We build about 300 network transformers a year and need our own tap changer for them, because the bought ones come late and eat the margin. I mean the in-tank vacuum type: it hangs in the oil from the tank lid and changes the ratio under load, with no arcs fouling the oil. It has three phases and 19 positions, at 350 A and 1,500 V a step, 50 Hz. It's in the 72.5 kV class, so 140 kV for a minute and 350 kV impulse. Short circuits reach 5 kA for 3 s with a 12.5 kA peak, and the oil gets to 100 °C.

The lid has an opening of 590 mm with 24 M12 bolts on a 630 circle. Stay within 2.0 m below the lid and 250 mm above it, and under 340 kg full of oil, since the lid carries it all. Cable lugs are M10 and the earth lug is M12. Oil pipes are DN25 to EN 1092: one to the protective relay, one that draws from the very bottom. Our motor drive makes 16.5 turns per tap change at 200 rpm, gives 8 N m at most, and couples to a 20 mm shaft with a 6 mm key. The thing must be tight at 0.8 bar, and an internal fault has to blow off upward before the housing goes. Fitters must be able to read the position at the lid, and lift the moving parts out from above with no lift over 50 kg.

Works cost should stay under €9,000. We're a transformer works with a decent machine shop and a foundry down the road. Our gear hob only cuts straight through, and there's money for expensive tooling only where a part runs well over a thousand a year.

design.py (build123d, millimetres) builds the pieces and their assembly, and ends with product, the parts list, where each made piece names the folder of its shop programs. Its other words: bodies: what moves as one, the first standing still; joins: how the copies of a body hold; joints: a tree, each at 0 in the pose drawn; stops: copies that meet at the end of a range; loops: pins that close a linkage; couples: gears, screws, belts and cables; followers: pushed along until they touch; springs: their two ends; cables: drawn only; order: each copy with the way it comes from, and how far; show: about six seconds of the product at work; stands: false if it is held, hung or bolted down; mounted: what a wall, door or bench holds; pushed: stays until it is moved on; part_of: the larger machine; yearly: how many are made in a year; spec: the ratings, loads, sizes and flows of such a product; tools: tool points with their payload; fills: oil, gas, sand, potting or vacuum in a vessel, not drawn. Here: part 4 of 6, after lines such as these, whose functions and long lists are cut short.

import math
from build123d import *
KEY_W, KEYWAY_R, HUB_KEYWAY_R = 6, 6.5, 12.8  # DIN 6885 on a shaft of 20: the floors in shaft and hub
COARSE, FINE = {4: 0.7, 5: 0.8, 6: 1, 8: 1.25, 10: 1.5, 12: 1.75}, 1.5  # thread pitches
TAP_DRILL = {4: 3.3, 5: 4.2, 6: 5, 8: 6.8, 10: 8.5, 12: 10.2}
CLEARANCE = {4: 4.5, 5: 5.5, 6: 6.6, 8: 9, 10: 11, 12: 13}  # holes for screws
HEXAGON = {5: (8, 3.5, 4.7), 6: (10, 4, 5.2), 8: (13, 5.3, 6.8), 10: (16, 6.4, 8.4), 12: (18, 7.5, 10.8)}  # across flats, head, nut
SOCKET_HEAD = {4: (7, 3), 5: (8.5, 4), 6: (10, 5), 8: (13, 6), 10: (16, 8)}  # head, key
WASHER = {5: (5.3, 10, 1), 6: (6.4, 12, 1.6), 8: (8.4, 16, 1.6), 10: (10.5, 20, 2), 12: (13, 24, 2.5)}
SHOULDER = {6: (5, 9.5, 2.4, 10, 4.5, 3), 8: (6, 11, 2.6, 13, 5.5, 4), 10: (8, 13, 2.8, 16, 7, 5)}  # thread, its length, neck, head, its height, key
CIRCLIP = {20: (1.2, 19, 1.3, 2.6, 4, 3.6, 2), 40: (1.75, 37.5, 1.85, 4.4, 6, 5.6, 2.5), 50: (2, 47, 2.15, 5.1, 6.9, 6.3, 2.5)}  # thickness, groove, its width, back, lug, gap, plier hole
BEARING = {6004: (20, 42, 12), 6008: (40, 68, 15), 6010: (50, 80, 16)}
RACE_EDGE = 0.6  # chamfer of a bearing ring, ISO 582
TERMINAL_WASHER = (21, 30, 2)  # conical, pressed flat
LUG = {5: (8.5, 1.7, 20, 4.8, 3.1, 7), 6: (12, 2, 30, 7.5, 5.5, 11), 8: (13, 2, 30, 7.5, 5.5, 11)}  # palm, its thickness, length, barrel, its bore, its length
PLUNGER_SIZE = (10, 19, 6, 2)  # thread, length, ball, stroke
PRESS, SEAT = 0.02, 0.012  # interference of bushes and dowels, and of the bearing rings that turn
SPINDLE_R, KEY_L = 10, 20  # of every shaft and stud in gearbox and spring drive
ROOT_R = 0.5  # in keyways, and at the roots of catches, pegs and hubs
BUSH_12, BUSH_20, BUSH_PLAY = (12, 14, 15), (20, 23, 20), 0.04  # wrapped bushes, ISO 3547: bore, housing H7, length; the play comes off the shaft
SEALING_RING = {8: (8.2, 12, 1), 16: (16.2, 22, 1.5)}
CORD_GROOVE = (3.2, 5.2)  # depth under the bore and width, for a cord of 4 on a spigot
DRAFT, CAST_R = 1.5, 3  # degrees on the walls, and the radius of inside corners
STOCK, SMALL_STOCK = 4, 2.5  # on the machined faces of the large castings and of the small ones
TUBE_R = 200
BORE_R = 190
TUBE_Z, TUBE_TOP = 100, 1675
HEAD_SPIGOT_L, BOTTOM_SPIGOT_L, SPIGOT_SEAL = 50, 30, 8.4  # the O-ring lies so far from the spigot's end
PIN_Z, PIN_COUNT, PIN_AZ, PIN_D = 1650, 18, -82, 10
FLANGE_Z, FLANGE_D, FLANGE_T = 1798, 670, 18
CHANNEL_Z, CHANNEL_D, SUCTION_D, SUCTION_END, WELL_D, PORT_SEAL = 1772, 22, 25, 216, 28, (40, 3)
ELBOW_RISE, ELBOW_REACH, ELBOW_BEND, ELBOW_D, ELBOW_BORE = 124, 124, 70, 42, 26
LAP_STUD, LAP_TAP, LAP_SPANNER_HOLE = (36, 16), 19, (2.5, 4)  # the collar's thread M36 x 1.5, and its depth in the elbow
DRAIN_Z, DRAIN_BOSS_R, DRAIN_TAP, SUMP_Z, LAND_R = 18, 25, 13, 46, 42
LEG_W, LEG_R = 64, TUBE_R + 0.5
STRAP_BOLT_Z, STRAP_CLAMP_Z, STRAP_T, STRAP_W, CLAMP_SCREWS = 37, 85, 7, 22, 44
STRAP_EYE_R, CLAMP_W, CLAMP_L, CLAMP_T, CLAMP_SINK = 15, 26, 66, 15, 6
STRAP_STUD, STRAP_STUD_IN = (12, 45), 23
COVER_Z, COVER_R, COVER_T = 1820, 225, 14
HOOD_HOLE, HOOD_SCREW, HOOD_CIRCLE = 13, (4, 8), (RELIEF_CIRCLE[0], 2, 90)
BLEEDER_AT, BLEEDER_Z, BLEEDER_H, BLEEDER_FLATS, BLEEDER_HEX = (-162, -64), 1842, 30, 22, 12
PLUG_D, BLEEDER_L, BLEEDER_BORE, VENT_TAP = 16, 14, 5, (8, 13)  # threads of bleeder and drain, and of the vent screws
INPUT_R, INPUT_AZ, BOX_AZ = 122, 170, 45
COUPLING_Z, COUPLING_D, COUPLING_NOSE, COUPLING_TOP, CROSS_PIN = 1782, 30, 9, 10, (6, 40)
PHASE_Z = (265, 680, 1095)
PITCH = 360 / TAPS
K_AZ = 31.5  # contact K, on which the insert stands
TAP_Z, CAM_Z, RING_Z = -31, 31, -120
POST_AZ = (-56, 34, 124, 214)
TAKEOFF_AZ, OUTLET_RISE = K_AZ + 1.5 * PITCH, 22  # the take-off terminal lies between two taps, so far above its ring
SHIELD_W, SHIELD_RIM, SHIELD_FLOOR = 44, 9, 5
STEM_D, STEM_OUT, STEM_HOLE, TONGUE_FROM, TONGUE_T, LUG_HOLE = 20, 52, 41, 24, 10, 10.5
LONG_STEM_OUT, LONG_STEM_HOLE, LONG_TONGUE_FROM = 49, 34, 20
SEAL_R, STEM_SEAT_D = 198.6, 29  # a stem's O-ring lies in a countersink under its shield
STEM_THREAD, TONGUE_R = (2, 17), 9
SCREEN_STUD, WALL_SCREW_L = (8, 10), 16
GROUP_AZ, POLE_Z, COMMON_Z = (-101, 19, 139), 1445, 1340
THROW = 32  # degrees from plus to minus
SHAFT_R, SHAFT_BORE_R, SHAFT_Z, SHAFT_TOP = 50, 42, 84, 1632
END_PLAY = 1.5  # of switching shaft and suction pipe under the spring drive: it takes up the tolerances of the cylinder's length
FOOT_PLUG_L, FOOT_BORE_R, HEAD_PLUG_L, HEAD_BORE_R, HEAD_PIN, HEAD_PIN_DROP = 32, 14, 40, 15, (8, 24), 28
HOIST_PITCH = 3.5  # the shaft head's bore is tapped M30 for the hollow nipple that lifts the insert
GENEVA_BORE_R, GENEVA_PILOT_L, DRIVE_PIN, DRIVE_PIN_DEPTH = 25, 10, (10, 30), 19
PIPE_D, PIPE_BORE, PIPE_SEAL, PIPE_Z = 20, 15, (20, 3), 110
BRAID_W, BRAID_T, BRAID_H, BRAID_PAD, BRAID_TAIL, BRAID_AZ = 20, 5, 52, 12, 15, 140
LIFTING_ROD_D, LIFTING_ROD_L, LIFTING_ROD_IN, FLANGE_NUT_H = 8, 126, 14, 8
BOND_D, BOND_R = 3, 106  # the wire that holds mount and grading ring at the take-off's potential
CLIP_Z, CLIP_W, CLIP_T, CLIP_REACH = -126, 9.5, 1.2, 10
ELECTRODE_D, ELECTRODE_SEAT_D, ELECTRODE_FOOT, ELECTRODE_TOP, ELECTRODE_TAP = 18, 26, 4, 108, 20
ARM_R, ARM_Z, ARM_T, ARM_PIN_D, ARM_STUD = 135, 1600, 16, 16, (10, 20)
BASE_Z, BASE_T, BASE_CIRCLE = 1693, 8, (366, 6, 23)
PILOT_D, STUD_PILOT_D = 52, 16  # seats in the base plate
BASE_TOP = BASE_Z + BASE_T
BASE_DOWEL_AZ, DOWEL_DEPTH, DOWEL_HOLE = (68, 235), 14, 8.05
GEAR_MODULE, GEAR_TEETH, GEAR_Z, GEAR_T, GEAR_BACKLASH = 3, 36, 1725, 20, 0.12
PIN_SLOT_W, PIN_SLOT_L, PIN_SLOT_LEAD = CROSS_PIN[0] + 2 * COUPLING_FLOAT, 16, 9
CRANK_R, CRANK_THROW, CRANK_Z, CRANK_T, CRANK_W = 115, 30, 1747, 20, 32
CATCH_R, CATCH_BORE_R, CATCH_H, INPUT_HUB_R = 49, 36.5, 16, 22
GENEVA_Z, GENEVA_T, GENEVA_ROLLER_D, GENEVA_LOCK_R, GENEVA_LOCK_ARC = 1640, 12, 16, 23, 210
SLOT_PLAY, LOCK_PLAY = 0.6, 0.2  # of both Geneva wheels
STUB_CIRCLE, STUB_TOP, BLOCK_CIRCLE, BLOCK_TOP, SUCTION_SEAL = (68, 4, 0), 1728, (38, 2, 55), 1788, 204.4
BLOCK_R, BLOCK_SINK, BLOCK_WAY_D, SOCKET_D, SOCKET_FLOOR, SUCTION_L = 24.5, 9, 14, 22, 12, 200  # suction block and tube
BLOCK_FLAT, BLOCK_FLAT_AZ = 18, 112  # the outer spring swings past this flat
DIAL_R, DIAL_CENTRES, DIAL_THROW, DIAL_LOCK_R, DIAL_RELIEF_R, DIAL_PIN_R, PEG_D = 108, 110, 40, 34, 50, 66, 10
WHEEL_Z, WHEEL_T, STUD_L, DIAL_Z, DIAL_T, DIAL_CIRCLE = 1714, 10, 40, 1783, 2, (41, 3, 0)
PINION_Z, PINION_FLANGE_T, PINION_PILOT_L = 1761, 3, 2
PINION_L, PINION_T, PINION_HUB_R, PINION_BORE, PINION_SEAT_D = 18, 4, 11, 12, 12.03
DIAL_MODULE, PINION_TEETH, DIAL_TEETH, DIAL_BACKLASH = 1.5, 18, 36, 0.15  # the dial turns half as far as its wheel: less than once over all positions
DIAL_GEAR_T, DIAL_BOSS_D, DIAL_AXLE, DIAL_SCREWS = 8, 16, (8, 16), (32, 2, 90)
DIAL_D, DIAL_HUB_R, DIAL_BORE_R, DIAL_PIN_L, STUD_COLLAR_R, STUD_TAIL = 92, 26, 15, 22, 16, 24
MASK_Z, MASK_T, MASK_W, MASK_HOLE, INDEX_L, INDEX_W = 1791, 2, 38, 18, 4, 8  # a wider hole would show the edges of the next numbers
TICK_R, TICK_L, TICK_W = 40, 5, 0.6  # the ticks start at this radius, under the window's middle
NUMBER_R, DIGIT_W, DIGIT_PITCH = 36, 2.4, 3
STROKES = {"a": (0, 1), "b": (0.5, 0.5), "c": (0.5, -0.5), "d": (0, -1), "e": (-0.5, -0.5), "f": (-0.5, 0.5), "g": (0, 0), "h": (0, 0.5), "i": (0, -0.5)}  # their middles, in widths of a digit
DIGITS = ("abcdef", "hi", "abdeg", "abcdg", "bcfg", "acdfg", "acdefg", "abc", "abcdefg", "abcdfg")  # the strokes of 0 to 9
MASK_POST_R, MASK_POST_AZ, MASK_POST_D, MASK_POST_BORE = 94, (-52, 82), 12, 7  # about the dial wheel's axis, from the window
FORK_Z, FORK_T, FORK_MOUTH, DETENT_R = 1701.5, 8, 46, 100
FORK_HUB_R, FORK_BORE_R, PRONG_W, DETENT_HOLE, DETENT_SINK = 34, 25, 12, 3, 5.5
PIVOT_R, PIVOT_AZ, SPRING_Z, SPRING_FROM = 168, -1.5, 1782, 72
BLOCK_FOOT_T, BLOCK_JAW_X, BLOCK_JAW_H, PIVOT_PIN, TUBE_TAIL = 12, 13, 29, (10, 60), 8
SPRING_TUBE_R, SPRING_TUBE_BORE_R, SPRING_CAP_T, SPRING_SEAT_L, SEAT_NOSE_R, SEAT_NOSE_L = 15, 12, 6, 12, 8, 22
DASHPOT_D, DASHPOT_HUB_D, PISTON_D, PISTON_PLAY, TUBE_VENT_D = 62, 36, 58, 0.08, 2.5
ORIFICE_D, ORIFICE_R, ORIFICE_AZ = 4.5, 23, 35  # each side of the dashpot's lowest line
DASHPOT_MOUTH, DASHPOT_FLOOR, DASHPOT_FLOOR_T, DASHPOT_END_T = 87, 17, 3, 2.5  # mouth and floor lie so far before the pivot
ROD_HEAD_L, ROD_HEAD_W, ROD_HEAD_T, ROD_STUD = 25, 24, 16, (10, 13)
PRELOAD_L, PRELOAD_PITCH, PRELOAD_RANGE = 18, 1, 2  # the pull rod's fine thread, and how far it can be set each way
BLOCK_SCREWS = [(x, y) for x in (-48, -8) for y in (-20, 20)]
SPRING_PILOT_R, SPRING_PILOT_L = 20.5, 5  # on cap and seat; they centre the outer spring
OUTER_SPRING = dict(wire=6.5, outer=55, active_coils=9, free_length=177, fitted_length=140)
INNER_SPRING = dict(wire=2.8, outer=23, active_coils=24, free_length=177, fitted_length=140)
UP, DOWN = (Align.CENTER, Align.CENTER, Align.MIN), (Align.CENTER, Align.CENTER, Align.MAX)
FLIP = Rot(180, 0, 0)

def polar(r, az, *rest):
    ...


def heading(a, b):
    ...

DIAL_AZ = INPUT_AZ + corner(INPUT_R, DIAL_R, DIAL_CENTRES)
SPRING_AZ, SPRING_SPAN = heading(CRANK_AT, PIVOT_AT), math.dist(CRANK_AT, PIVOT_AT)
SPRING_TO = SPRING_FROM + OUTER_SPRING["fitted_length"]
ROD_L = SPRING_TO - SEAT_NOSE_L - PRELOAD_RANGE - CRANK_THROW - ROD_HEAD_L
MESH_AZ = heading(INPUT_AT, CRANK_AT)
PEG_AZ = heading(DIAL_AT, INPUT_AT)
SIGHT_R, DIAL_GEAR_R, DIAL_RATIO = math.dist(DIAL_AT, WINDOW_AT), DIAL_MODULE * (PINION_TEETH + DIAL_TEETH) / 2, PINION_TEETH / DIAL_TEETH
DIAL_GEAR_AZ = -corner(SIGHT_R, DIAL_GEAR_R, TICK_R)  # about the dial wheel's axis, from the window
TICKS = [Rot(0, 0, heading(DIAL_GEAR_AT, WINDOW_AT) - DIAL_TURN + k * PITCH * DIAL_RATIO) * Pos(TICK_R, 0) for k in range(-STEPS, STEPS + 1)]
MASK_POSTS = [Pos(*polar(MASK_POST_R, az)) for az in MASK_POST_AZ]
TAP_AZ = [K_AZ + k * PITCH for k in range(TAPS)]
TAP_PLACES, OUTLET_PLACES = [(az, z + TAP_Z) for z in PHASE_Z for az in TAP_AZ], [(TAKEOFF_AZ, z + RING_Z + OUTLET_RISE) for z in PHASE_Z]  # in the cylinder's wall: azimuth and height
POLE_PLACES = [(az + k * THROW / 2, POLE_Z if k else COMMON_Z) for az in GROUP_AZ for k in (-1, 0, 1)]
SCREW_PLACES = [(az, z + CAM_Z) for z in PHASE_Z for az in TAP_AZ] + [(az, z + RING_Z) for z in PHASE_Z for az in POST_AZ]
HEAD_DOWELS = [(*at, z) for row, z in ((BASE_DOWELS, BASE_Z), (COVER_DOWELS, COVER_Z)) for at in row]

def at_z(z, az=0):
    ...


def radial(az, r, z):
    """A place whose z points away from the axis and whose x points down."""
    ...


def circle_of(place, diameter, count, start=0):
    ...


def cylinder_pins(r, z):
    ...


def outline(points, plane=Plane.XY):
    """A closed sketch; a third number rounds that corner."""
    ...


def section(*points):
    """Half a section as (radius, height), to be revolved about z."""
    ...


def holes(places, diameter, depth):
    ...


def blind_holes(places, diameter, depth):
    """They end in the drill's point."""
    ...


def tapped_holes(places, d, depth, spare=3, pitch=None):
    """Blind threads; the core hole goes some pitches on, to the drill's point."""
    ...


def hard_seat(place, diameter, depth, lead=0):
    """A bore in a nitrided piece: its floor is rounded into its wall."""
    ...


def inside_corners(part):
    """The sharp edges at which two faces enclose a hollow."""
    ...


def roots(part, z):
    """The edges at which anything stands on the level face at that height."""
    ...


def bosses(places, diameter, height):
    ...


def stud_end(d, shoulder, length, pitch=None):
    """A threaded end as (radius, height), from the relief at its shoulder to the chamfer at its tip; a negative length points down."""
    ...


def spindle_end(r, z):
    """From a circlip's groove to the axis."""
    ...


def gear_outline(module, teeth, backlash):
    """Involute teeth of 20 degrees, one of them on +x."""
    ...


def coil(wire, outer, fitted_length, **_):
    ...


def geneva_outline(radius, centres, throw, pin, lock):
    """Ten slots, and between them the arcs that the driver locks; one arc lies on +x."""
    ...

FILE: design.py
def make_input_gear():
    drop, peg = GEAR_Z - WHEEL_Z, PEG_AZ - MESH_AZ
    top = COUPLING_Z + COUPLING_TOP - GEAR_Z
    with BuildPart() as p:
        extrude(gear_outline(GEAR_MODULE, GEAR_TEETH, GEAR_BACKLASH), GEAR_T)
        Cylinder(INPUT_HUB_R, top, align=UP)
        with BuildSketch():  # locking disc and peg that step the dial
            Circle(DIAL_LOCK_R)
            with Locations(polar(DIAL_RELIEF_R, peg)):
                Circle(DIAL_LOCK_R, mode=Mode.SUBTRACT)
            fillet(vertices(), 2 * ROOT_R)
            with Locations(polar(DIAL_THROW, peg)):
                Circle(PEG_D / 2)
        extrude(amount=-drop)
        fillet(roots(p.part, 0) + roots(p.part, GEAR_T), ROOT_R)
        Hole(BUSH_20[1] / 2)
        hard_seat(at_z(top), COUPLING_D, top + drop - STUD_L)
        across, half = at_z(top, BOX_AZ + 90 - MESH_AZ), PIN_SLOT_W / 2  # the slot takes the cross pin of the gearbox
        slot = outline([(-half, 0), (-half, -PIN_SLOT_L, ROOT_R), (half, -PIN_SLOT_L, ROOT_R), (half, 0)], Plane.YZ)
        extrude(across * slot, INPUT_HUB_R + 1, both=True, mode=Mode.SUBTRACT)
        with Locations(across):
            Box(2 * INPUT_HUB_R + 2, PIN_SLOT_LEAD, PIN_SLOT_LEAD, rotation=(45, 0, 0), mode=Mode.SUBTRACT)  # lead-in
    return p.part


def make_wheel_stud():
    seat, r, pilot, neck = WHEEL_Z - BASE_TOP, SPINDLE_R - 0.02, STUD_PILOT_D / 2 - 0.02, 2 - BASE_T
    tail = [(0, -STUD_TAIL), *stud_end(12, neck, -STUD_TAIL - neck)[::-1], (STUD_PILOT_D / 2 - 0.5, neck), (pilot, neck + 0.5), (pilot, 0)]
    with BuildPart() as p:
        revolve(section(*tail, (STUD_COLLAR_R, 0), (STUD_COLLAR_R, seat), (r, seat), *spindle_end(r, seat + STUD_L + 0.2)), Axis.Z)
    return p.part


def make_dial_wheel():
    """Its horns end on the circle that the peg sweeps, so that each turn moves it one pitch."""
    along, across = polar(DIAL_CENTRES, PITCH / 2)
    horn = along - math.sqrt((DIAL_THROW + PEG_D / 2) ** 2 - (across + PEG_D / 2) ** 2)
    with BuildPart() as p:
        extrude(geneva_outline(horn, DIAL_CENTRES, DIAL_THROW, PEG_D, DIAL_LOCK_R), WHEEL_T)
        Hole(DIAL_BORE_R)
        holes(circle_of(at_z(WHEEL_T), *DIAL_CIRCLE), 5, WHEEL_T)
        holes([polar(DIAL_PIN_R, DIAL_AZ + 180 - PEG_AZ, WHEEL_T)], PEG_D - PRESS, WHEEL_T)
    return p.part


def make_dial_hub():
    top, fit, pilot = PINION_Z - WHEEL_Z, BUSH_20[1] / 2, DIAL_BORE_R - 0.02
    with BuildPart() as p:
        revolve(section((fit, 0), (pilot, 0), (pilot, WHEEL_T), (DIAL_HUB_R, WHEEL_T), (DIAL_HUB_R, top), (DIAL_BORE_R, top), (DIAL_BORE_R, STUD_L), (fit, STUD_L)), Axis.Z)
        holes(circle_of(at_z(top), *DIAL_CIRCLE), CLEARANCE[5], top - WHEEL_T)
    return p.part


def make_pinion_cap():
    seat, top = PINION_SEAT_D / 2, PINION_FLANGE_T + PINION_L
    with BuildPart() as p:
        revolve(section((0, 0), (DIAL_HUB_R, 0), (DIAL_HUB_R, PINION_FLANGE_T), (seat, PINION_FLANGE_T), (seat, top - 1), (seat - 0.5, top), (0, top)), Axis.Z)
        Cylinder(DIAL_BORE_R - 0.02, PINION_PILOT_L, align=DOWN)
        holes(circle_of(at_z(PINION_FLANGE_T), *DIAL_CIRCLE), CLEARANCE[5], PINION_FLANGE_T)
    return p.part


def make_dial_pinion():
    bore = PINION_BORE / 2
    with BuildPart() as p:
        Cylinder(PINION_HUB_R, PINION_L, align=UP)
        extrude(at_z(PINION_L - PINION_T) * gear_outline(DIAL_MODULE, PINION_TEETH, DIAL_BACKLASH), PINION_T)
        revolve(section((0, 0), (bore + 0.5, 0), (bore, 0.5), (bore, PINION_L), (0, PINION_L)), Axis.Z, mode=Mode.SUBTRACT)
    return p.part


def make_dial_gear():
    with BuildPart() as p:
        extrude(gear_outline(DIAL_MODULE, DIAL_TEETH, DIAL_BACKLASH), DIAL_GEAR_T)
        Cylinder(DIAL_BOSS_D / 2, DIAL_AXLE[1] - 0.2, align=UP)
        Hole(DIAL_AXLE[0] / 2 + 0.05)
        holes(circle_of(at_z(DIAL_GEAR_T), *DIAL_SCREWS), 5, DIAL_GEAR_T)
    return p.part


def strokes(value):
    """The places of a number's strokes, each along x. They don't meet, and the ticks' cutter makes them too."""
    digits = str(value)
    middles = [(k - (len(digits) - 1) / 2, *STROKES[name]) for k, digit in enumerate(digits) for name in DIGITS[int(digit)]]
    return [Pos(k * DIGIT_PITCH + x * DIGIT_W, y * DIGIT_W) * Rot(0, 0, 90 if y % 1 else 0) for k, x, y in middles]


def make_dial():
    with BuildPart() as p:
        Cylinder(DIAL_D / 2, DIAL_T, align=UP)
        Hole(DIAL_BOSS_D / 2 + 0.1)
        holes(circle_of(at_z(DIAL_T), *DIAL_SCREWS), CLEARANCE[5], DIAL_T)
        with BuildSketch(Plane.XY.offset(DIAL_T)):  # a tick and a number for each of the 19 positions, read through the window
            with Locations(*[tick * Pos(TICK_L / 2, 0) for tick in TICKS]):
                SlotOverall(TICK_L, TICK_W)
            with Locations(*[tick * Pos(NUMBER_R - TICK_R, 0) * Rot(0, 0, 90) * stroke for value, tick in enumerate(TICKS, 1) for stroke in strokes(value)]):  # upright for a fitter who stands on the window's side
                SlotOverall(DIGIT_W - TICK_W, TICK_W)
        extrude(amount=-0.3, mode=Mode.SUBTRACT)
    return p.part


def make_dial_mask():
    """It carries the dial, and shows one tick and its number at a time against its index, also while the cover is off."""
    (first, last), rim, axle = MASK_POST_AZ, MASK_HOLE / 2, polar(DIAL_GEAR_R, DIAL_GEAR_AZ)
    with BuildSketch() as sight:
        Circle(rim)
        add(outline([(rim - INDEX_L, 0, 0.5), (rim, -INDEX_W / 2), (rim, INDEX_W / 2)]), mode=Mode.SUBTRACT)
    with BuildPart() as p:
        with BuildSketch():
            with BuildLine(mode=Mode.PRIVATE) as arc:
                CenterArc((0, 0), SIGHT_R, first, last - first)
            SlotArc(arc.line.edge(), MASK_W)
            for az in MASK_POST_AZ:
                SlotCenterPoint(polar((SIGHT_R + MASK_POST_R) / 2, az), polar(MASK_POST_R, az), MASK_POST_D + 4)
            SlotCenterPoint(polar((SIGHT_R + DIAL_GEAR_R) / 2, DIAL_GEAR_AZ), axle, DIAL_BOSS_D + 4)
            add(Pos(SIGHT_R, 0) * Rot(0, 0, heading(axle, (SIGHT_R, 0))) * sight.sketch.faces().sort_by(SortBy.AREA)[-1], mode=Mode.SUBTRACT)
        extrude(amount=MASK_T)
        holes([post * at_z(MASK_T) for post in MASK_POSTS], CLEARANCE[6], MASK_T)
        holes([(*axle, MASK_T)], SHOULDER[DIAL_AXLE[0]][0] + 0.2, MASK_T)
    return p.part


def make_mask_post():
    return ring(MASK_POST_BORE, MASK_POST_D, MASK_Z - BASE_TOP)


def make_selector_fork():
    """The dial's pin stands in its mouth at the middle position, and slides off a prong once it has thrown it."""
    along, across = polar(DIAL_R, (FORK_MOUTH + THROW) / 2)
    prong = along - math.sqrt((DIAL_PIN_R + (PEG_D + SLOT_PLAY) / 2) ** 2 - across**2)
    with BuildPart() as p:
        with BuildSketch():
            Circle(FORK_HUB_R)
            add(outline([(0, -26), (0, 26), (-ARM_R - 14, 13, 11), (-ARM_R - 14, -13, 11)]))
            for side, edge in ((1, Align.MIN), (-1, Align.MAX)):
                with Locations(Rot(0, 0, side * FORK_MOUTH / 2)):
                    Rectangle(prong, PRONG_W, align=(Align.MIN, edge))
            fillet([v for v in vertices() if abs(math.hypot(v.X, v.Y) - FORK_HUB_R) < 0.01 and abs(v.Y) > 1], 4.2)
        extrude(amount=FORK_T)
        Hole(FORK_BORE_R)
        holes([(-ARM_R, 0, FORK_T)], ARM_STUD[0] + 0.2, FORK_T)
        holes([(-DETENT_R, 0, FORK_T)], PLUNGER_SIZE[0], FORK_T)
    return p.part


def make_selector_pin():
    end, r, stud, top = ARM_Z - 3 - FORK_Z, ARM_PIN_D / 2, ARM_STUD[0] / 2, ARM_STUD[1]
    with BuildPart() as p:
        revolve(section((0, end), (r - 2, end), (r, end + 3), (r, 0), (stud, 0), (stud, top - 1.2), (stud - 1.2, top), (0, top)), Axis.Z)
    return p.part


def spring_block_casting():
    """It parts at y = 0."""
    axis, sole = SPRING_Z - BASE_TOP, -SMALL_STOCK - 0.8
    with BuildPart() as p:
        extrude(outline([(-58.5, sole), (4.5, sole), (4.5, BLOCK_FOOT_T + 2.5, 2), (-58.5, BLOCK_FOOT_T + 2.5, 2)], Plane.XZ), 30, both=True, taper=DRAFT)
        extrude(outline([(-52, sole), (22, sole), (22, axis + BLOCK_JAW_H, 4), (-11, axis + BLOCK_JAW_H, 4), (-11, axis - DASHPOT_D / 2 - 4, 10), (-52, BLOCK_FOOT_T)], Plane.XZ), 10, both=True, taper=DRAFT)
        fillet(inside_corners(p.part), CAST_R)
    return p.part


def make_spring_block():
    axis = SPRING_Z - BASE_TOP
    casting = spring_block_casting()
    with BuildPart() as p:
        add(casting)
        holes([Pos()], 200, 2 * SMALL_STOCK)
        with Locations((BLOCK_JAW_X, 0, axis)):
            Box(30, 30, DASHPOT_HUB_D + 0.2, align=(Align.MAX, Align.CENTER, Align.CENTER), mode=Mode.SUBTRACT)
        blind_holes([at_z(axis + BLOCK_JAW_H)], PIVOT_PIN[0] - PRESS, PIVOT_PIN[1] + 3)
        holes([(*at, BLOCK_FOOT_T) for at in BLOCK_SCREWS], CLEARANCE[8], BLOCK_FOOT_T)
        holes([(*at, BLOCK_FOOT_T + STOCK) for at in BLOCK_SCREWS], 15, STOCK)  # spot faces
    return p.part


def make_spring_tube():
    length = SPRING_SPAN - SPRING_FROM
    with BuildPart() as p:
        Cylinder(SPRING_TUBE_R, length + TUBE_TAIL, align=UP)
        Hole(SPRING_TUBE_BORE_R)
        holes([radial(0, SPRING_TUBE_R, length)], PIVOT_PIN[0] + 0.1, 2 * SPRING_TUBE_R)
        with BuildSketch(Plane.XZ):  # the seats' cross pin runs in these slots
            with Locations((0, SPRING_TO + SPRING_SEAT_L / 2 - CRANK_THROW - SPRING_FROM)):
                SlotCenterToCenter(2 * (CRANK_THROW + PRELOAD_RANGE) + 1, CROSS_PIN[0] + 0.2, rotation=90)
        extrude(amount=2 * SPRING_TUBE_R, both=True, mode=Mode.SUBTRACT)
    return p.part


def make_spring_cap():
    (_, bore, length), r, back = BUSH_12, OUTER_SPRING["outer"] / 2 + 0.5, -SPRING_CAP_T
    with BuildPart() as p:
        revolve(section((0, -length), (bore / 2 + 4, -length), (bore / 2 + 6, back), (r, back), (r, 0), (0, 0)), Axis.Z)
        Cylinder(SPRING_PILOT_R, SPRING_PILOT_L, align=UP)
        chamfer(p.edges().group_by(Axis.Z)[-1], 1)
        holes([at_z(SPRING_PILOT_L)], 2 * SPRING_TUBE_R + 0.1, SPRING_PILOT_L)  # centres the tube for welding
        Hole(bore / 2)
    return p.part


def make_inner_seat():
    r = SPRING_TUBE_BORE_R - PISTON_PLAY / 2
    with BuildPart() as p:
        revolve(section((0, -SEAT_NOSE_L), (SEAT_NOSE_R - 1, -SEAT_NOSE_L), (SEAT_NOSE_R, 2 - SEAT_NOSE_L), (SEAT_NOSE_R, 0), (r, 0), (r, SPRING_SEAT_L), (0, SPRING_SEAT_L)), Axis.Z)
        tapped_holes([at_z(-SEAT_NOSE_L) * FLIP], ROD_STUD[0], PRELOAD_L + 1, pitch=PRELOAD_PITCH)
        holes([radial(90, SPRING_TUBE_BORE_R, SPRING_SEAT_L / 2)], CROSS_PIN[0] - PRESS, 2 * SPRING_TUBE_BORE_R)
    return p.part


def make_outer_seat():
    """It is also the dashpot's piston."""
    with BuildPart() as p:
        Cylinder(PISTON_D / 2, SPRING_SEAT_L, align=UP)
        chamfer(p.edges().group_by(Axis.Z)[-1], 0.5)
        Cylinder(SPRING_PILOT_R, SPRING_PILOT_L, align=DOWN)
        chamfer(p.edges().group_by(Axis.Z)[0], 1)
        Hole(SPRING_TUBE_R + PISTON_PLAY / 2)
        holes([radial(90, PISTON_D / 2, SPRING_SEAT_L / 2)], CROSS_PIN[0] - PRESS, PISTON_D)
    return p.part

def make_dashpot():
    """The seats drive its oil out through two orifices, which lie underneath so that it draws no gas, and fit closely so that hot oil finds no other way. A step takes 150 to 220 ms:
    each arc has over half a cycle to die before its fingers part, the resistor carries the load for 60 to 100 ms, and the fingers' drag brakes the insert before its lock.
    The pivot pin holds it on the spring tube."""
    bore, socket, seat = (PISTON_D + PISTON_PLAY) / 2, (2 * SPRING_TUBE_R + 0.25) / 2, TUBE_TAIL + 0.3
    r, hub, back, end = DASHPOT_D / 2, DASHPOT_HUB_D / 2, DASHPOT_FLOOR_T - DASHPOT_FLOOR, seat + DASHPOT_END_T
    outside = [(r, -DASHPOT_MOUTH), (r, back), (hub, back), (hub, end - 0.5), (hub - 0.5, end), (0, end)]
    inside = [(0, seat), (socket, seat), (socket, -DASHPOT_FLOOR), (bore, -DASHPOT_FLOOR), (bore, 2 - DASHPOT_MOUTH), (bore + 0.8, -DASHPOT_MOUTH)]
    with BuildPart() as p:
        revolve(section(*outside, *inside), Axis.Z)
        holes([radial(0, hub, 0)], PIVOT_PIN[0] + 0.1, DASHPOT_HUB_D)
        holes([polar(ORIFICE_R, side * ORIFICE_AZ, back) for side in (-1, 1)], ORIFICE_D, DASHPOT_FLOOR_T)
        holes([at_z(end)], TUBE_VENT_D, DASHPOT_END_T)
    return p.part


def make_pull_rod():
    """One end is tightened into the rod head; half turns of the other in the inner seat set the springs' preload."""
    (d, length), r = ROD_STUD, (BUSH_12[0] - BUSH_PLAY) / 2
    with BuildPart() as p:
        revolve(section((0, -length), *stud_end(d, 0, -length)[::-1], (r, 0), (r, ROD_L), *stud_end(d, ROD_L, PRELOAD_L, PRELOAD_PITCH), (0, ROD_L + PRELOAD_L)), Axis.Z)
    return p.part


def make_rod_head():
    half, (d, length), end = ROD_HEAD_W / 2, ROD_STUD, [radial(0, ROD_HEAD_L, 0)]
    with BuildPart() as p:
        extrude(outline([(-half, -half, half - 1), (ROD_HEAD_L, -half), (ROD_HEAD_L, half), (-half, half, half - 1)]), ROD_HEAD_T / 2, both=True)
        Hole(BUSH_12[1] / 2)
        holes(end, d, length + 2.5)
        holes(end, TAP_DRILL[d], ROD_HEAD_L - 3)
    return p.part


def make_outer_spring():
    return coil(**OUTER_SPRING)


def make_inner_spring():
    return coil(**INNER_SPRING)


def make_suction_block():
    top, way = BLOCK_TOP - STUB_TOP, CHANNEL_Z - STUB_TOP
    with BuildPart() as p:
        Cylinder(BLOCK_R, top, align=UP)
        with Locations(at_z(top, BLOCK_FLAT_AZ) * Pos(BLOCK_FLAT, 0)):
            Box(BLOCK_R, 2 * BLOCK_R, top, align=(Align.MIN, Align.CENTER, Align.MAX), mode=Mode.SUBTRACT)
        blind_holes([FLIP], PIPE_BORE, way + BLOCK_WAY_D / 2 + 1)
        holes([radial(0, SOCKET_FLOOR, way) * FLIP], SOCKET_D, BLOCK_R)
        holes([radial(0, 0, way) * FLIP], BLOCK_WAY_D, BLOCK_R)
        holes(circle_of(at_z(top), *BLOCK_CIRCLE), CLEARANCE[5], top)
        holes(circle_of(at_z(top), *BLOCK_CIRCLE), SOCKET_HEAD[5][0] + 0.5, BLOCK_SINK)
    return p.part


def make_suction_tube():
    r, bore, plug, shoulder, end = SUCTION_D / 2, PIPE_BORE / 2, SOCKET_D / 2 - 0.05, BLOCK_R + 0.5, SOCKET_FLOOR + SUCTION_L
    fit, floor, near, far = r - 0.1, r - CORD_GROOVE[0], SUCTION_SEAL - CORD_GROOVE[1] / 2, SUCTION_SEAL + CORD_GROOVE[1] / 2
    with BuildPart() as p:
        revolve(section((bore, SOCKET_FLOOR), (plug - 0.55, SOCKET_FLOOR), (plug, SOCKET_FLOOR + 1), (plug, shoulder), (r, shoulder), (r, BORE_R), (fit, BORE_R + 1),
                        (fit, near), (floor, near), (floor, far), (fit, far), (fit, end - 3), (r - 1.5, end), (bore, end)), Axis.Z)
    return p.part


# ---- Bought parts

def hexagon(flats, z0, z1, mode=Mode.ADD):
    with BuildSketch(Plane.XY.offset(z0)) as flat:
        RegularPolygon(flats / 2, 6, major_radius=False)
    extrude(flat.sketch, z1 - z0, mode=mode)


def chamfered_hexagon(flats, height):
    hexagon(flats, 0, height)
    Cone(0.475 * flats + 1.732 * height, 0.475 * flats, height, align=UP, mode=Mode.INTERSECT)


def hex_bolt(d, length):
    with BuildPart() as p:
        chamfered_hexagon(*HEXAGON[d][:2])
        Cylinder(d / 2, length, align=DOWN)
    return p.part


def cap_screw(d, length):
    head, key = SOCKET_HEAD[d]
    with BuildPart() as p:
        Cylinder(head / 2, d, align=UP)
        Cylinder(d / 2, length, align=DOWN)
        hexagon(key, 0.45 * d, d, Mode.SUBTRACT)
    return p.part


def button_screw(d, length):
    with BuildPart() as p:
        revolve(section((0, -length), (d / 2, -length), (d / 2, 0), (0.95 * d, 0), (0.95 * d, 0.08 * d), (0.76 * d, 0.44 * d, 0.8 * d), (0.38 * d, 0.55 * d), (0, 0.55 * d)), Axis.Z)
        hexagon(d - 2, 0.15 * d, d, Mode.SUBTRACT)
    return p.part


def sunk_screw(d, length):
    with BuildPart() as p:
        revolve(section((0, -length), (d / 2, -length), (d / 2, -0.62 * d), (1.12 * d, 0), (0, 0)), Axis.Z)
        hexagon(d - 2, -0.4 * d, 0, Mode.SUBTRACT)
    return p.part


def shoulder_screw(d, length):
    thread, tail, neck, head, height, key = SHOULDER[d]
    with BuildPart() as p:
        revolve(section((0, -tail), (thread / 2, -tail), (thread / 2, -neck), (0.39 * thread, -neck), (0.39 * thread, 0), (d / 2, 0), (d / 2, length), (head / 2, length), (head / 2, length + height, 0.6), (0, length + height)), Axis.Z)
        hexagon(key, length + 0.4 * height, length + height, Mode.SUBTRACT)
    return p.part


def nut(d, flats, height):
    with BuildPart() as p:
        chamfered_hexagon(flats, height)
        Hole(d / 2)
    return p.part


def lock_nut(d):
    flats, _, height = HEXAGON[d]
    with BuildPart() as p:
        chamfered_hexagon(flats, height)
        Cylinder(0.46 * flats, height + 0.3 * d, align=UP)
        Hole(d / 2)
    return p.part


def dome_nut(d, flats, collar, dome, height, depth):
    with BuildPart() as p:
        chamfered_hexagon(flats, collar)
        revolve(section((0, 0), (dome / 2, 0), (dome / 2, height, dome / 2 - 0.3), (0, height)), Axis.Z)
        holes([FLIP], d, depth)
    return p.part


def threaded_rod(d, length):
    with BuildPart() as p:
        Cylinder(d / 2, length, align=DOWN)
        chamfer(p.edges().group_by(Axis.Z)[0], d / 20)
    return p.part


def make_flange_nut():
    with BuildPart() as p:
        chamfered_hexagon(HEXAGON[8][0], FLANGE_NUT_H)
        revolve(section((0, 0), (8.95, 0), (8.95, 1.2), (6.4, 2.3), (0, 2.3)), Axis.Z)
        Hole(4)
    return p.part


def ring(bore, outside, height):
    with BuildPart() as p:
        Cylinder(outside / 2, height, align=UP)
        if bore:
            Hole(bore / 2)
    return p.part


def wrapped_bush(bore, housing, length):
    """It is made oversize for its housing."""
    return ring(bore, housing + PRESS, length)


def o_ring(bore, cord):
    with BuildPart() as p:
        Torus((bore + cord) / 2, cord / 2)
    return p.part


def dowel(d, length):
    with BuildPart() as p:
        Cylinder(d / 2, length, align=UP)
        chamfer(p.edges().filter_by(GeomType.CIRCLE), d / 10)
    return p.part


def bearing_ring(number, outer):
    bore, outside, width = BEARING[number]
    play, race = (0.03 if outer else 0), 0.06 * (outside - bore)
    land, seat = bore / 2 + 0.16 * (outside - bore) + play, (outside if outer else bore) / 2
    low, high = 0.3 * width + play, 0.7 * width - play
    edge = seat + (-RACE_EDGE if outer else RACE_EDGE)
    with BuildPart() as p:
        revolve(section((seat, RACE_EDGE), (edge, 0), (land, 0), (land, low), (land - race, low), (land - race, high), (land, high), (land, width), (edge, width), (seat, width - RACE_EDGE)), Axis.Z)
    return p.part


def circlip(d):
    thickness, groove, _, back, lug, gap, hole = CIRCLIP[d]
    inner, across = groove / 2, gap / 2 + hole
    down = math.sqrt((inner + lug - hole) ** 2 - across**2)
    with BuildPart() as p:
        with BuildSketch() as flat:
            with Locations((0, 0.2 * back)):
                Circle(inner + 0.8 * back)
            with Locations((-across, -0.6 * inner), (across, -0.6 * inner)):
                Rectangle(2 * hole, inner + lug, align=(Align.CENTER, Align.MAX))
            Circle(inner + lug, mode=Mode.INTERSECT)
            Circle(inner, mode=Mode.SUBTRACT)
            Rectangle(gap, inner + 2 * lug, align=(Align.CENTER, Align.MAX), mode=Mode.SUBTRACT)
            fillet(flat.vertices(), 0.15 * back)
            with Locations((-across, -down), (across, -down)):
                Circle(hole / 2, mode=Mode.SUBTRACT)
        extrude(amount=thickness)
    return p.part


def make_key():
    with BuildPart() as p:
        with BuildSketch():
            SlotOverall(KEY_L, KEY_W)
        extrude(amount=KEY_W)
        chamfer(p.edges().filter_by(Plane.XY), 0.8 * ROOT_R)
    return p.part


def make_shaft_seal():
    with BuildPart() as p:
        revolve(section((17, 0), (17.5, 0.7), (17.5, 6.3), (17, 7), (15.4, 7), (15.4, 2), (12.1, 2), (12.8, 4.6), (12.1, 6.6), (11.6, 6.6), (10, 5), (11.4, 2), (11.5, 0)), Axis.Z)
    return p.part


def make_eye_bolt():
    with BuildPart() as p:
        revolve(section((0, -17), (5, -17), (5, 0), (12.5, 0), (12.5, 3.6), (2.8, 8), (0, 8)), Axis.Z)
        with Locations(Location((0, 0, 22.5), (90, 0, 0))):
            Torus(17.5, 4.95)
    return p.part


def make_drain_plug():
    with BuildPart() as p:
        revolve(section((0, -12), (8, -12), (8, -2.25), (6.8, -2.25), (6.8, 0), (10.5, 0), (10.5, 3), (0, 3)), Axis.Z)
        hexagon(8, -4.5, 3, Mode.SUBTRACT)
    return p.part


def make_braid_end():
    """The copper sleeve that is pressed onto each end of a braid, and bent up."""
    back = BRAID_PAD + BRAID_T
    with BuildPart() as p:
        extrude(outline([(0, 0), (back, 0, 1.5 * BRAID_T), (back, BRAID_TAIL), (BRAID_PAD, BRAID_TAIL), (BRAID_PAD, BRAID_T, BRAID_T / 2), (0, BRAID_T)], Plane.XZ), BRAID_W / 2, both=True)
        Cylinder(BRAID_W / 2, BRAID_T, align=UP)
        Hole(4.2)
    return p.part


def cable_lug(stud):
    palm, thickness, length, barrel, bore, crimp = LUG[stud]
    end = length - palm / 2
    mouth, neck = Pos(end, 0, barrel / 2 + 0.05) * Rot(0, 90, 0), end - crimp + 2
    with BuildPart() as p:
        Cylinder(palm / 2, thickness, align=UP)
        extrude(outline([(0, -palm / 2), (palm / 2, -palm / 2), (neck, -0.4 * barrel), (neck, 0.4 * barrel), (palm / 2, palm / 2), (0, palm / 2)]), thickness)
        bosses([mouth * at_z(-crimp)], barrel, crimp)
        holes([mouth], bore, crimp - 3)
        Hole(stud / 2 + 0.2)
    return p.part


def make_wire_clip():
    loop = Pos(CLIP_REACH, 0, CLIP_T + BOND_D / 2) * Rot(90, 0, 0)
    with BuildPart() as p:
        extrude(outline([(-5, -CLIP_W / 2, 4), (CLIP_REACH - 1, -CLIP_W / 2), (CLIP_REACH - 1, CLIP_W / 2), (-5, CLIP_W / 2, 4)]), 2 * CLIP_T)
        Hole(2.6)
        with Locations(loop):
            Cylinder(BOND_D / 2 + CLIP_T, CLIP_W)
            Hole(BOND_D / 2)
    return p.part


def make_plunger_body():
    d, length, ball, stroke = PLUNGER_SIZE
    lip = 0.06 * ball
    with BuildPart() as p:
        Cylinder(d / 2, length, align=DOWN)
        chamfer(p.edges().filter_by(GeomType.CIRCLE), 0.08 * d)
        Cylinder(math.sqrt((ball / 2) ** 2 - (ball / 2 - stroke - lip) ** 2) + 0.02, lip, align=DOWN, mode=Mode.SUBTRACT)  # rolled in, keeps the ball
        holes([at_z(-lip)], ball + 0.1, 0.6 * length)
        with Locations((0, 0, -length)):
            Box(2 * d, 1.6, 2, align=UP, mode=Mode.SUBTRACT)
    return p.part


def make_plunger_ball():
    ball, stroke = PLUNGER_SIZE[2:]
    with BuildPart() as p:
        with Locations((0, 0, stroke - ball / 2)):
            Sphere(ball / 2)
    return p.part


# ---- Pieces

GREY, ALU, SILVER, STEEL = "#d3d6da paint", "aluminium", "silver", "bright steel"
MADE = {
    ("insulation winding", "#7fae78 plastic"): ["Cylinder"],
    ("insulation winding", "#c2b75c plastic"): ["Switching shaft"],
    ("filament-wound GRP", "#c2b75c plastic"): ["Suction pipe"],
    ("pultruded GRP", "#7fae78 plastic"): ["Cylinder pin"],
    ("G10 laminate", "#b4bf7a plastic"): ["Cam ring", "Lever", "Shaft collar", "Lead cleat"],
    ("cast epoxy", "#7a4a32 plastic"): ["Contact carrier", "Selector carrier"],
    ("aluminium A356", "#b9bcc4 paint"): ["Head"],
    ("aluminium A356", "#8d9096 paint"): ["Bottom"],
    ("aluminium A356", GREY): ["Cover", "Elbow", "Gear case", "Gear lid"],
    ("aluminium A356", ALU): ["Tie strap", "Mount"],
    ("aluminium A380", ALU): ["Tap shield", "Ring shield", "Terminal shield"],
    ("aluminium 6061-T6", GREY): ["Port blank", "Lap collar", "Relief ring", "Blind cap", "Seal cap"],
    ("aluminium 6061-T6", "#3f5a50 paint"): ["Window ring"],
    ("aluminium 6061-T6", ALU): ["Strap clamp", "Screen cap", "Shaft head", "Dial hub", "Suction block", "Suction tube"],
    ("aluminium 5052-H32", ALU): ["Dial"],
    ("aluminium 1050-H14", "#c02846 paint"): ["Relief hood"],
    ("copper ETP", SILVER): ["Tap stem", "Selector stem", "Takeoff stem", "Tap blade", "Pole blade", "Common blade", "Takeoff ring", "Ring post", "Terminal post", "Takeoff plate", "Finger block", "Finger", "Bridge"],
    ("brass C360", "brass"): ["Roller post", "Dial gear"],
    ("brass C360", "nickel"): ["Bleeder"],
    ("bronze CuAl10", "bronze"): ["Geneva driver", "Worm wheel"],
    ("bronze CuSn12", "bronze"): ["Carrier bush"],
    ("mild steel S235", STEEL): ["Flywheel half", "Lifting bracket"],
    ("structural steel S355", STEEL): ["Base plate", "Spring tube", "Spring cap"],
    ("ductile iron", "cast iron"): ["Spring block"],
    ("steel C45", STEEL): ["Output shaft", "Coupling pilot", "Wheel spacer", "Pipe journal", "Centre stub", "Crank housing", "Wheel stud", "Selector pin", "Inner seat", "Outer seat",
                           "Pull rod", "Rod head", "Dashpot", "Pipe head", "Shaft foot", "Foot shoe", "Geneva hub", "Pinion cap", "Dial pinion"],
    ("alloy steel 42CrMo4", STEEL): ["Worm shaft", "Crank shaft", "Geneva wheel", "Crank", "Drive gear", "Input gear", "Dial wheel", "Selector fork"],
    ("bearing steel 100Cr6", STEEL): ["Geneva roller", "Crank pin"],
    ("stainless steel 304", "stainless steel"): ["Lifting rod", "Grid link", "Ring strut"],
    ("spring steel", "blackened steel"): ["Finger spring", "Closing spring", "Outer spring", "Inner spring"],  # the last two work at 900 MPa: CrSi valve-spring wire, shot-peened
    ("nichrome", "stainless steel"): ["Resistor grid"],
    ("ceramic steatite", "#e6e2d3 plastic"): ["Spacer bar"],
    ("PEEK", "#cfc3a8 plastic"): ["Cam roller", "Guide roller", "Selector bush"],
    ("PA6-GF30", "#d9d2b8 plastic"): ["Guide sleeve"],
    ("rubber NBR", "black rubber"): ["Lid gasket", "Window gasket"],
    ("vulcanised fibre", "#6b3a2e plastic"): ["Cap gasket"],
    ("aluminium 1050-H14", ALU): ["Grading ring"],
    ("copper OFHC", "copper"): ["Fixed stem", "Moving stem", "Vapour shield"],
    ("copper-chromium contact", "copper"): ["Contact disc"],
    ("ceramic Al2O3", "white"): ["Ceramic ring"],
    ("nickel alloy Kovar", "nickel"): ["End cap", "Bellows can"],  # it shrinks from the braze as the alumina does
    ("stainless steel 304L", "stainless steel"): ["Bellows shield", "Guide seat"],
    ("stainless steel 316L", "stainless steel"): ["Bellows"],
    ("mild steel S235", GREY): ["Round flange", "Square flange"],
    ("aluminium 6063-T6", ALU): ["Mask post"],
    ("steel DC01", "blackened steel"): ["Dial mask"],
}
PIECES = {name: {"folder": name.lower().replace(" ", "_"), "material": material, "finish": finish} for (material, finish), names in MADE.items() for name in names}


def thread(male, d, z0, z1, pitch=None):
    return {"male": male, "d": d, "pitch": pitch or COARSE[d], "from": [0, 0, z0], "to": [0, 0, z1]}


NUT_THREAD = thread(True, STEM_D, *STEM_THREAD, FINE)
for name, threads in {
    "Tap stem": [NUT_THREAD],
    "Selector stem": [NUT_THREAD, thread(True, SCREEN_STUD[0], LONG_STEM_OUT + 2, LONG_STEM_OUT + SCREEN_STUD[1])],
    "Screen cap": [thread(False, SCREEN_STUD[0], 0, SCREEN_STUD[1] + 2)],
    "Takeoff stem": [NUT_THREAD],
    "Lap collar": [thread(True, LAP_STUD[0], -LAP_STUD[1], -2.4, FINE)],
    "Elbow": [{"male": False, "d": LAP_STUD[0], "pitch": FINE, "from": [ELBOW_REACH, 0, ELBOW_RISE], "to": [ELBOW_REACH - LAP_TAP, 0, ELBOW_RISE]}],
    "Shaft head": [thread(False, 2 * HEAD_BORE_R, -HEAD_PLUG_L / 4, GENEVA_Z - END_PLAY + GENEVA_PILOT_L - SHAFT_TOP, HOIST_PITCH)],
    "Bleeder": [thread(True, PLUG_D, -BLEEDER_L, -2.4, FINE)],
    "Cover": [{"male": False, "d": PLUG_D, "pitch": FINE, "from": [*BLEEDER_AT, 4], "to": [*BLEEDER_AT, BLEEDER_Z - COVER_Z]}],
    "Moving stem": [thread(False, 8, ELECTRODE_TOP, ELECTRODE_TOP - ELECTRODE_TAP)],
    "Pull rod": [thread(True, ROD_STUD[0], -ROD_STUD[1], -2.4), thread(True, ROD_STUD[0], ROD_L + 1.6, ROD_L + PRELOAD_L, PRELOAD_PITCH)],
    "Inner seat": [thread(False, ROD_STUD[0], -SEAT_NOSE_L, PRELOAD_L + 1 - SEAT_NOSE_L, PRELOAD_PITCH)],
    "Rod head": [{"male": False, "d": 10, "pitch": 1.5, "from": [9.5, 0, 0], "to": [25, 0, 0]}],
}.items():
    PIECES[name]["threads"] = threads

PLUNGER = "ball plunger M10 x 19, slot, steel, 20 to 40 N"
BUSH = {"material": "mild steel strip with sintered bronze and PTFE lining", "finish": "tin-plated steel"}
PIECES |= {
    "Braid end": {"bought": "flexible link 350 A: flat copper braid 70 mm2 with angled, silver-plated pressed lugs 20 x 5 for M8", "material": "copper", "finish": SILVER, "grams": 29},
    "Conical washer": {"bought": "conical washer DIN 6796 M8, 8.4 x 18 x 2", "material": "spring steel", "finish": "blackened steel", "grams": 3.1},
    "Conical washer M5": {"bought": "conical washer DIN 6796 M5, 5.3 x 11 x 1.2", "material": "spring steel", "finish": "blackened steel", "grams": 0.7},
    "Terminal washer": {"bought": "ribbed conical washer M20, 21 x 30 x 2", "material": "stainless spring steel 301", "finish": "stainless steel", "grams": 5.7},
    "Wire clip": {"bought": "P-clip for a cable of 3, hole 5.2, nylon", "material": "PA6", "finish": "white plastic", "grams": 0.5},
    "Lug M5": {"bought": "bare ring terminal 4 mm2, M5", "material": "copper, tinned", "finish": "tin", "grams": 1.5},
    "Lug M8": {"bought": "bare ring terminal 16 mm2, M8", "material": "copper, tinned", "finish": "tin", "grams": 4.5},
    "Lug M6": {"bought": "bare ring terminal 16 mm2, M6", "material": "copper, tinned", "finish": "tin", "grams": 4.9},
    "Rupture disc": {"bought": "rupture disc DN90, 3 bar", "material": "stainless steel 316", "finish": "stainless steel", "grams": 42},
    "Sight glass": {"bought": "sight glass disc 40 x 6, toughened", "material": "glass", "finish": "clear", "grams": 18},
    "Eye bolt": {"bought": "eye bolt DIN580 M10, 230 kg, steel C15E, zinc-plated", "material": "forged steel C15E", "finish": "zinc steel", "grams": 93, "threads": [thread(True, 10, -17, 0)]},
    "Drain plug": {"bought": "screw plug DIN908 M16x1.5, steel, hexagon socket 8", "material": "mild steel S235", "finish": "zinc steel", "grams": 23, "threads": [thread(True, 16, -2.25, -12, 1.5)]},
    "Sealing ring M16": {"bought": "flat sealing ring DIN 7603 16 x 22 x 1.5, copper, for M16", "material": "copper, annealed", "finish": "copper", "grams": 2.32},
    "Sealing ring M8": {"bought": "flat sealing ring DIN 7603 8 x 12 x 1, copper, for M8", "material": "copper, annealed", "finish": "copper", "grams": 0.54},
    "Shaft seal": {"bought": "rotary shaft seal 20 x 35 x 7, type A, nbr", "material": "rubber", "finish": "black rubber", "grams": 10},
    "Hood screw": {"bought": "button head screw M4 x 8, polyamide, breaks at 500 N", "material": "PA6", "finish": "black plastic", "grams": 0.2, "threads": [thread(True, HOOD_SCREW[0], -HOOD_SCREW[1], 0)]},
    "Key": {"bought": "parallel key DIN6885 A 6 x 6 x 20, steel C45", "material": "steel C45", "finish": STEEL, "grams": 5.29},
    "Bush 20": {"bought": "wrapped composite bush 20 x 23 x 20", "grams": 15.2, **BUSH},
    "Bush 12": {"bought": "wrapped composite bush 12 x 14 x 15", "grams": 4.59, **BUSH},
    "Plunger body": {"bought": PLUNGER, "material": "mild steel", "finish": "blackened steel", "grams": 8.89, "threads": [thread(True, 10, -19, 0)]},
    "Plunger ball": {"bought": PLUNGER, "material": "hardened steel", "finish": "hardened steel", "grams": 0.883},
    "Flange nut": {"bought": "flange nut M8, smooth, class 8, zinc plated, DIN 6923", "material": "steel, class 8", "finish": "zinc steel", "grams": 7.86, "threads": [thread(False, 8, 0, FLANGE_NUT_H)]},
    "Terminal nut": {"bought": "ISO4035 M20x1.5"},
    "Jam nut": {"bought": "ISO4035 M8"},
}
STANDARD = {"Bolt": "ISO4017", "Screw": "ISO4762", "Sunk screw": "ISO10642", "Button screw": "ISO7380", "Washer": "ISO7089", "Lock nut": "ISO7040",
            "Dome nut": "DIN1587", "Stud": "ROD", "Dowel": "ISO2338", "Inner ring": "BEARING", "Outer ring": "BEARING"}


def standard(piece):
    """The entry of a standard part that is named by its kind and size."""
    kind, size = piece.rsplit(" ", 1)
    if kind == "O ring":
        return {"bought": f"ORING {size}", "material": "rubber NBR", "finish": "black rubber"}
    if kind == "Circlip":
        thickness, groove, width = CIRCLIP[int(size)][:3]
        return {"bought": f"shaft circlip DIN 471 {size} x {thickness}, groove {groove} x {width}", "material": "spring steel", "finish": "blackened steel", "flexible": True}
    if kind == "Shoulder screw":
        d, length = map(int, size.split("x"))
        m, tail, neck = SHOULDER[d][:3]
        return {"bought": f"shoulder screw {d} x {length}, M{m}, ISO 7379, 12.9", "material": "alloy steel 12.9", "finish": STEEL, "threads": [thread(True, m, -neck, -tail)]}
    return {"bought": f"{STANDARD[kind]} {size}"}


# ---- Where each copy goes, and in which order

PLACES, BODIES, JOINS = {}, {"frame": []}, []
JOINTS, FOLLOWERS, STOPS, SPRINGS, CABLES, FILLS = ([] for _ in range(6))


def point(place, *at):
    return [round(v, 4) for v in (place * Pos(*at) if at else place).position]


def way(place, *along):
    return [round(v, 6) for v in (place * Pos(*(along or (0, 0, 1)))).position - place.position]


class Bench:
    """Steps of assembly. A copy comes from the +z side of its place, unless another way is given; "then" are its further moves outward."""

    def __init__(self, name="", body="frame"):
        self.name, self.body, self.steps = name, body, []

    def copy(self, piece, place, body=None):
        if piece not in PIECES:
            PIECES[piece] = standard(piece)
        PLACES.setdefault(piece, []).append(place)
        name = f"{piece}-{len(PLACES[piece])}"
        BODIES.setdefault(body or self.body, []).append(name)
        return name

    def put(self, piece, *places, body=None, side=(0, 0, 1), travel=60, then=(), join=None):
        names, ways = [self.copy(piece, place, body) for place in places], {}
        for name, place in zip(names, places):
            ways.setdefault(tuple(tuple(way(place, *move)) for move in (side, *then)), []).append(name)
            if join:
                JOINS.append([name, *join])
        for (first, *rest), batch in ways.items():
            way_in = {"path": [[travel * v for v in first], *rest]} if rest else {"from": first, "travel": travel}
            self.steps.append({"put": batch, **(way_in if self.steps else {})})
        return names[0] if len(names) == 1 else names

    def fasten(self, d, length, *places, kind="Screw", **way_in):
        """Socket screws or hexagon bolts, each on its washer."""
        self.put(f"Washer M{d}", *places, **way_in)
        self.put(f"{kind} M{d}x{length}", *[place * at_z(WASHER[d][2]) for place in places], **way_in)

    def bearing(self, number, place, inner, outer, side=(0, 0, 1), travel=60):
        rings = [self.copy(f"Inner ring {number}", place, inner), self.copy(f"Outer ring {number}", place, outer)]
        self.steps.append({"put": rings, "from": way(place, *side), "travel": travel})
        return rings

    def take(self, group, direction=None, travel=100, **words):
        self.steps.append({"group": group.name, "steps": group.steps})
        self.steps.append({"put": [f"@{group.name}"], **({"from": list(direction), "travel": travel} if direction else {}), **words})


def terminal(shop, az, z, blade_piece, stem_piece):
    """A blade on its stem is pushed out through the wall."""
    wall = radial(az, TUBE_R, z)
    unit = Bench(f"contact at {z} high, {az % 360:g} degrees")
    contact = unit.put(blade_piece, at_z(z, az))
    unit.put(stem_piece, wall, join=(contact, "solder"))  # silver-brazed with a torch, then plated as one
    shop.take(unit, path=[way(wall, 0, 0, -100), [0, 0, TUBE_TOP + 20 - z]])


def build_compartment(shop):
    tube = shop.put("Cylinder", at_z(TUBE_Z))
    for phase, z in enumerate(PHASE_Z, 1):
        unit = Bench(f"take-off ring {phase}")
        hoop = unit.put("Takeoff ring", at_z(z + RING_Z))
        unit.put("Ring post", *[radial(az, TUBE_R, z + RING_Z) for az in POST_AZ], join=(hoop, "solder"))  # all five are silver-brazed with a torch, then plated with the ring
        unit.put("Terminal post", radial(TAKEOFF_AZ, TUBE_R, z + RING_Z), join=(hoop, "solder"))
        shop.take(unit, (0, 0, 1), TUBE_TOP + 150 - z)
        shop.put("Takeoff stem", radial(TAKEOFF_AZ, TUBE_R, z + RING_Z + OUTLET_RISE), side=(0, 0, -1), travel=100, then=[(z - TUBE_TOP - 150, 0, 0)])
        shop.put("Cam ring", at_z(z + CAM_Z, K_AZ), travel=TUBE_TOP - z)
        for az in TAP_AZ:
            terminal(shop, az, z + TAP_Z, "Tap blade", "Tap stem")
    for az, z in POLE_PLACES:
        terminal(shop, az, z, "Pole blade" if z == POLE_Z else "Common blade", "Selector stem")

    bottom = Bench("bottom")
    bottom.put("Bottom", Pos(), join=(tube, "glue"))
    bottom.put("O ring 374x4", at_z(TUBE_Z + BOTTOM_SPIGOT_L - SPIGOT_SEAL))
    bottom.put("Sealing ring M16", at_z(DRAIN_Z) * FLIP)
    bottom.put("Drain plug", at_z(DRAIN_Z - SEALING_RING[16][2]) * FLIP)
    shop.take(bottom, (0, 0, -1))
    head = Bench("head")
    casting = head.put("Head", at_z(FLANGE_Z), join=(tube, "glue"))
    head.put("O ring 374x4", at_z(TUBE_TOP - HEAD_SPIGOT_L + SPIGOT_SEAL) * FLIP)
    head.put("Dowel 8x24", *[Pos(x, y, z - DOWEL_DEPTH) for x, y, z in HEAD_DOWELS], travel=160, join=(casting, "press"))
    shop.take(head, (0, 0, 1))
    shop.put("Cylinder pin", *cylinder_pins(TUBE_R, PIN_Z), join=(casting, "glue"))

    stems = TAP_PLACES + POLE_PLACES + OUTLET_PLACES
    shop.put("O ring 20x3", *[radial(az, SEAL_R, z) for az, z in stems], travel=80)
    shop.put("O ring 10x2.5", *[radial(az, TUBE_R - 1, z) for az, z in SCREW_PLACES])
    shop.put("Tap shield", *[radial(az, TUBE_R, z) for z in PHASE_Z for az in TAP_AZ])
    shop.put("Ring shield", *[radial(az, TUBE_R, z + RING_Z) for z in PHASE_Z[1:] for az in POST_AZ])
    shop.put("Tie strap", *[radial(az, TUBE_R, PHASE_Z[0] + RING_Z) for az in POST_AZ])
    shop.put("Terminal shield", *[radial(az, TUBE_R, z) for az, z in POLE_PLACES + OUTLET_PLACES], travel=80)
    shop.put("Shoulder screw 10x16", *[radial(az, TUBE_R + SHIELD_FLOOR - WALL_SCREW_L, z) for az, z in SCREW_PLACES])
    shop.put("Terminal washer", *[radial(az, TUBE_R + SHIELD_FLOOR, z) for az, z in stems])
    shop.put("Terminal nut", *[radial(az, TUBE_R + SHIELD_FLOOR + TERMINAL_WASHER[2], z) for az, z in stems])
    shop.put("Screen cap", *[radial(az, TUBE_R + LONG_STEM_OUT, z) for az, z in POLE_PLACES])
    shop.put("Stud M12x45", *[radial(az, LEG_R + STRAP_STUD[1] - STRAP_STUD_IN, STRAP_BOLT_Z) for az in POST_AZ])
    shop.put("Washer M12", *[radial(az, LEG_R + STRAP_T, STRAP_BOLT_Z) for az in POST_AZ])
    shop.put("Dome nut M12", *[radial(az, LEG_R + STRAP_T + WASHER[12][2], STRAP_BOLT_Z) for az in POST_AZ])
    shop.put("Strap clamp", *[radial(az, LEG_R, STRAP_CLAMP_Z) for az in POST_AZ])
    shop.put("Screw M6x20", *[radial(az, LEG_R + CLAMP_T - CLAMP_SINK, STRAP_CLAMP_Z) * Pos(0, side * CLAMP_SCREWS / 2) for az in POST_AZ for side in (-1, 1)])
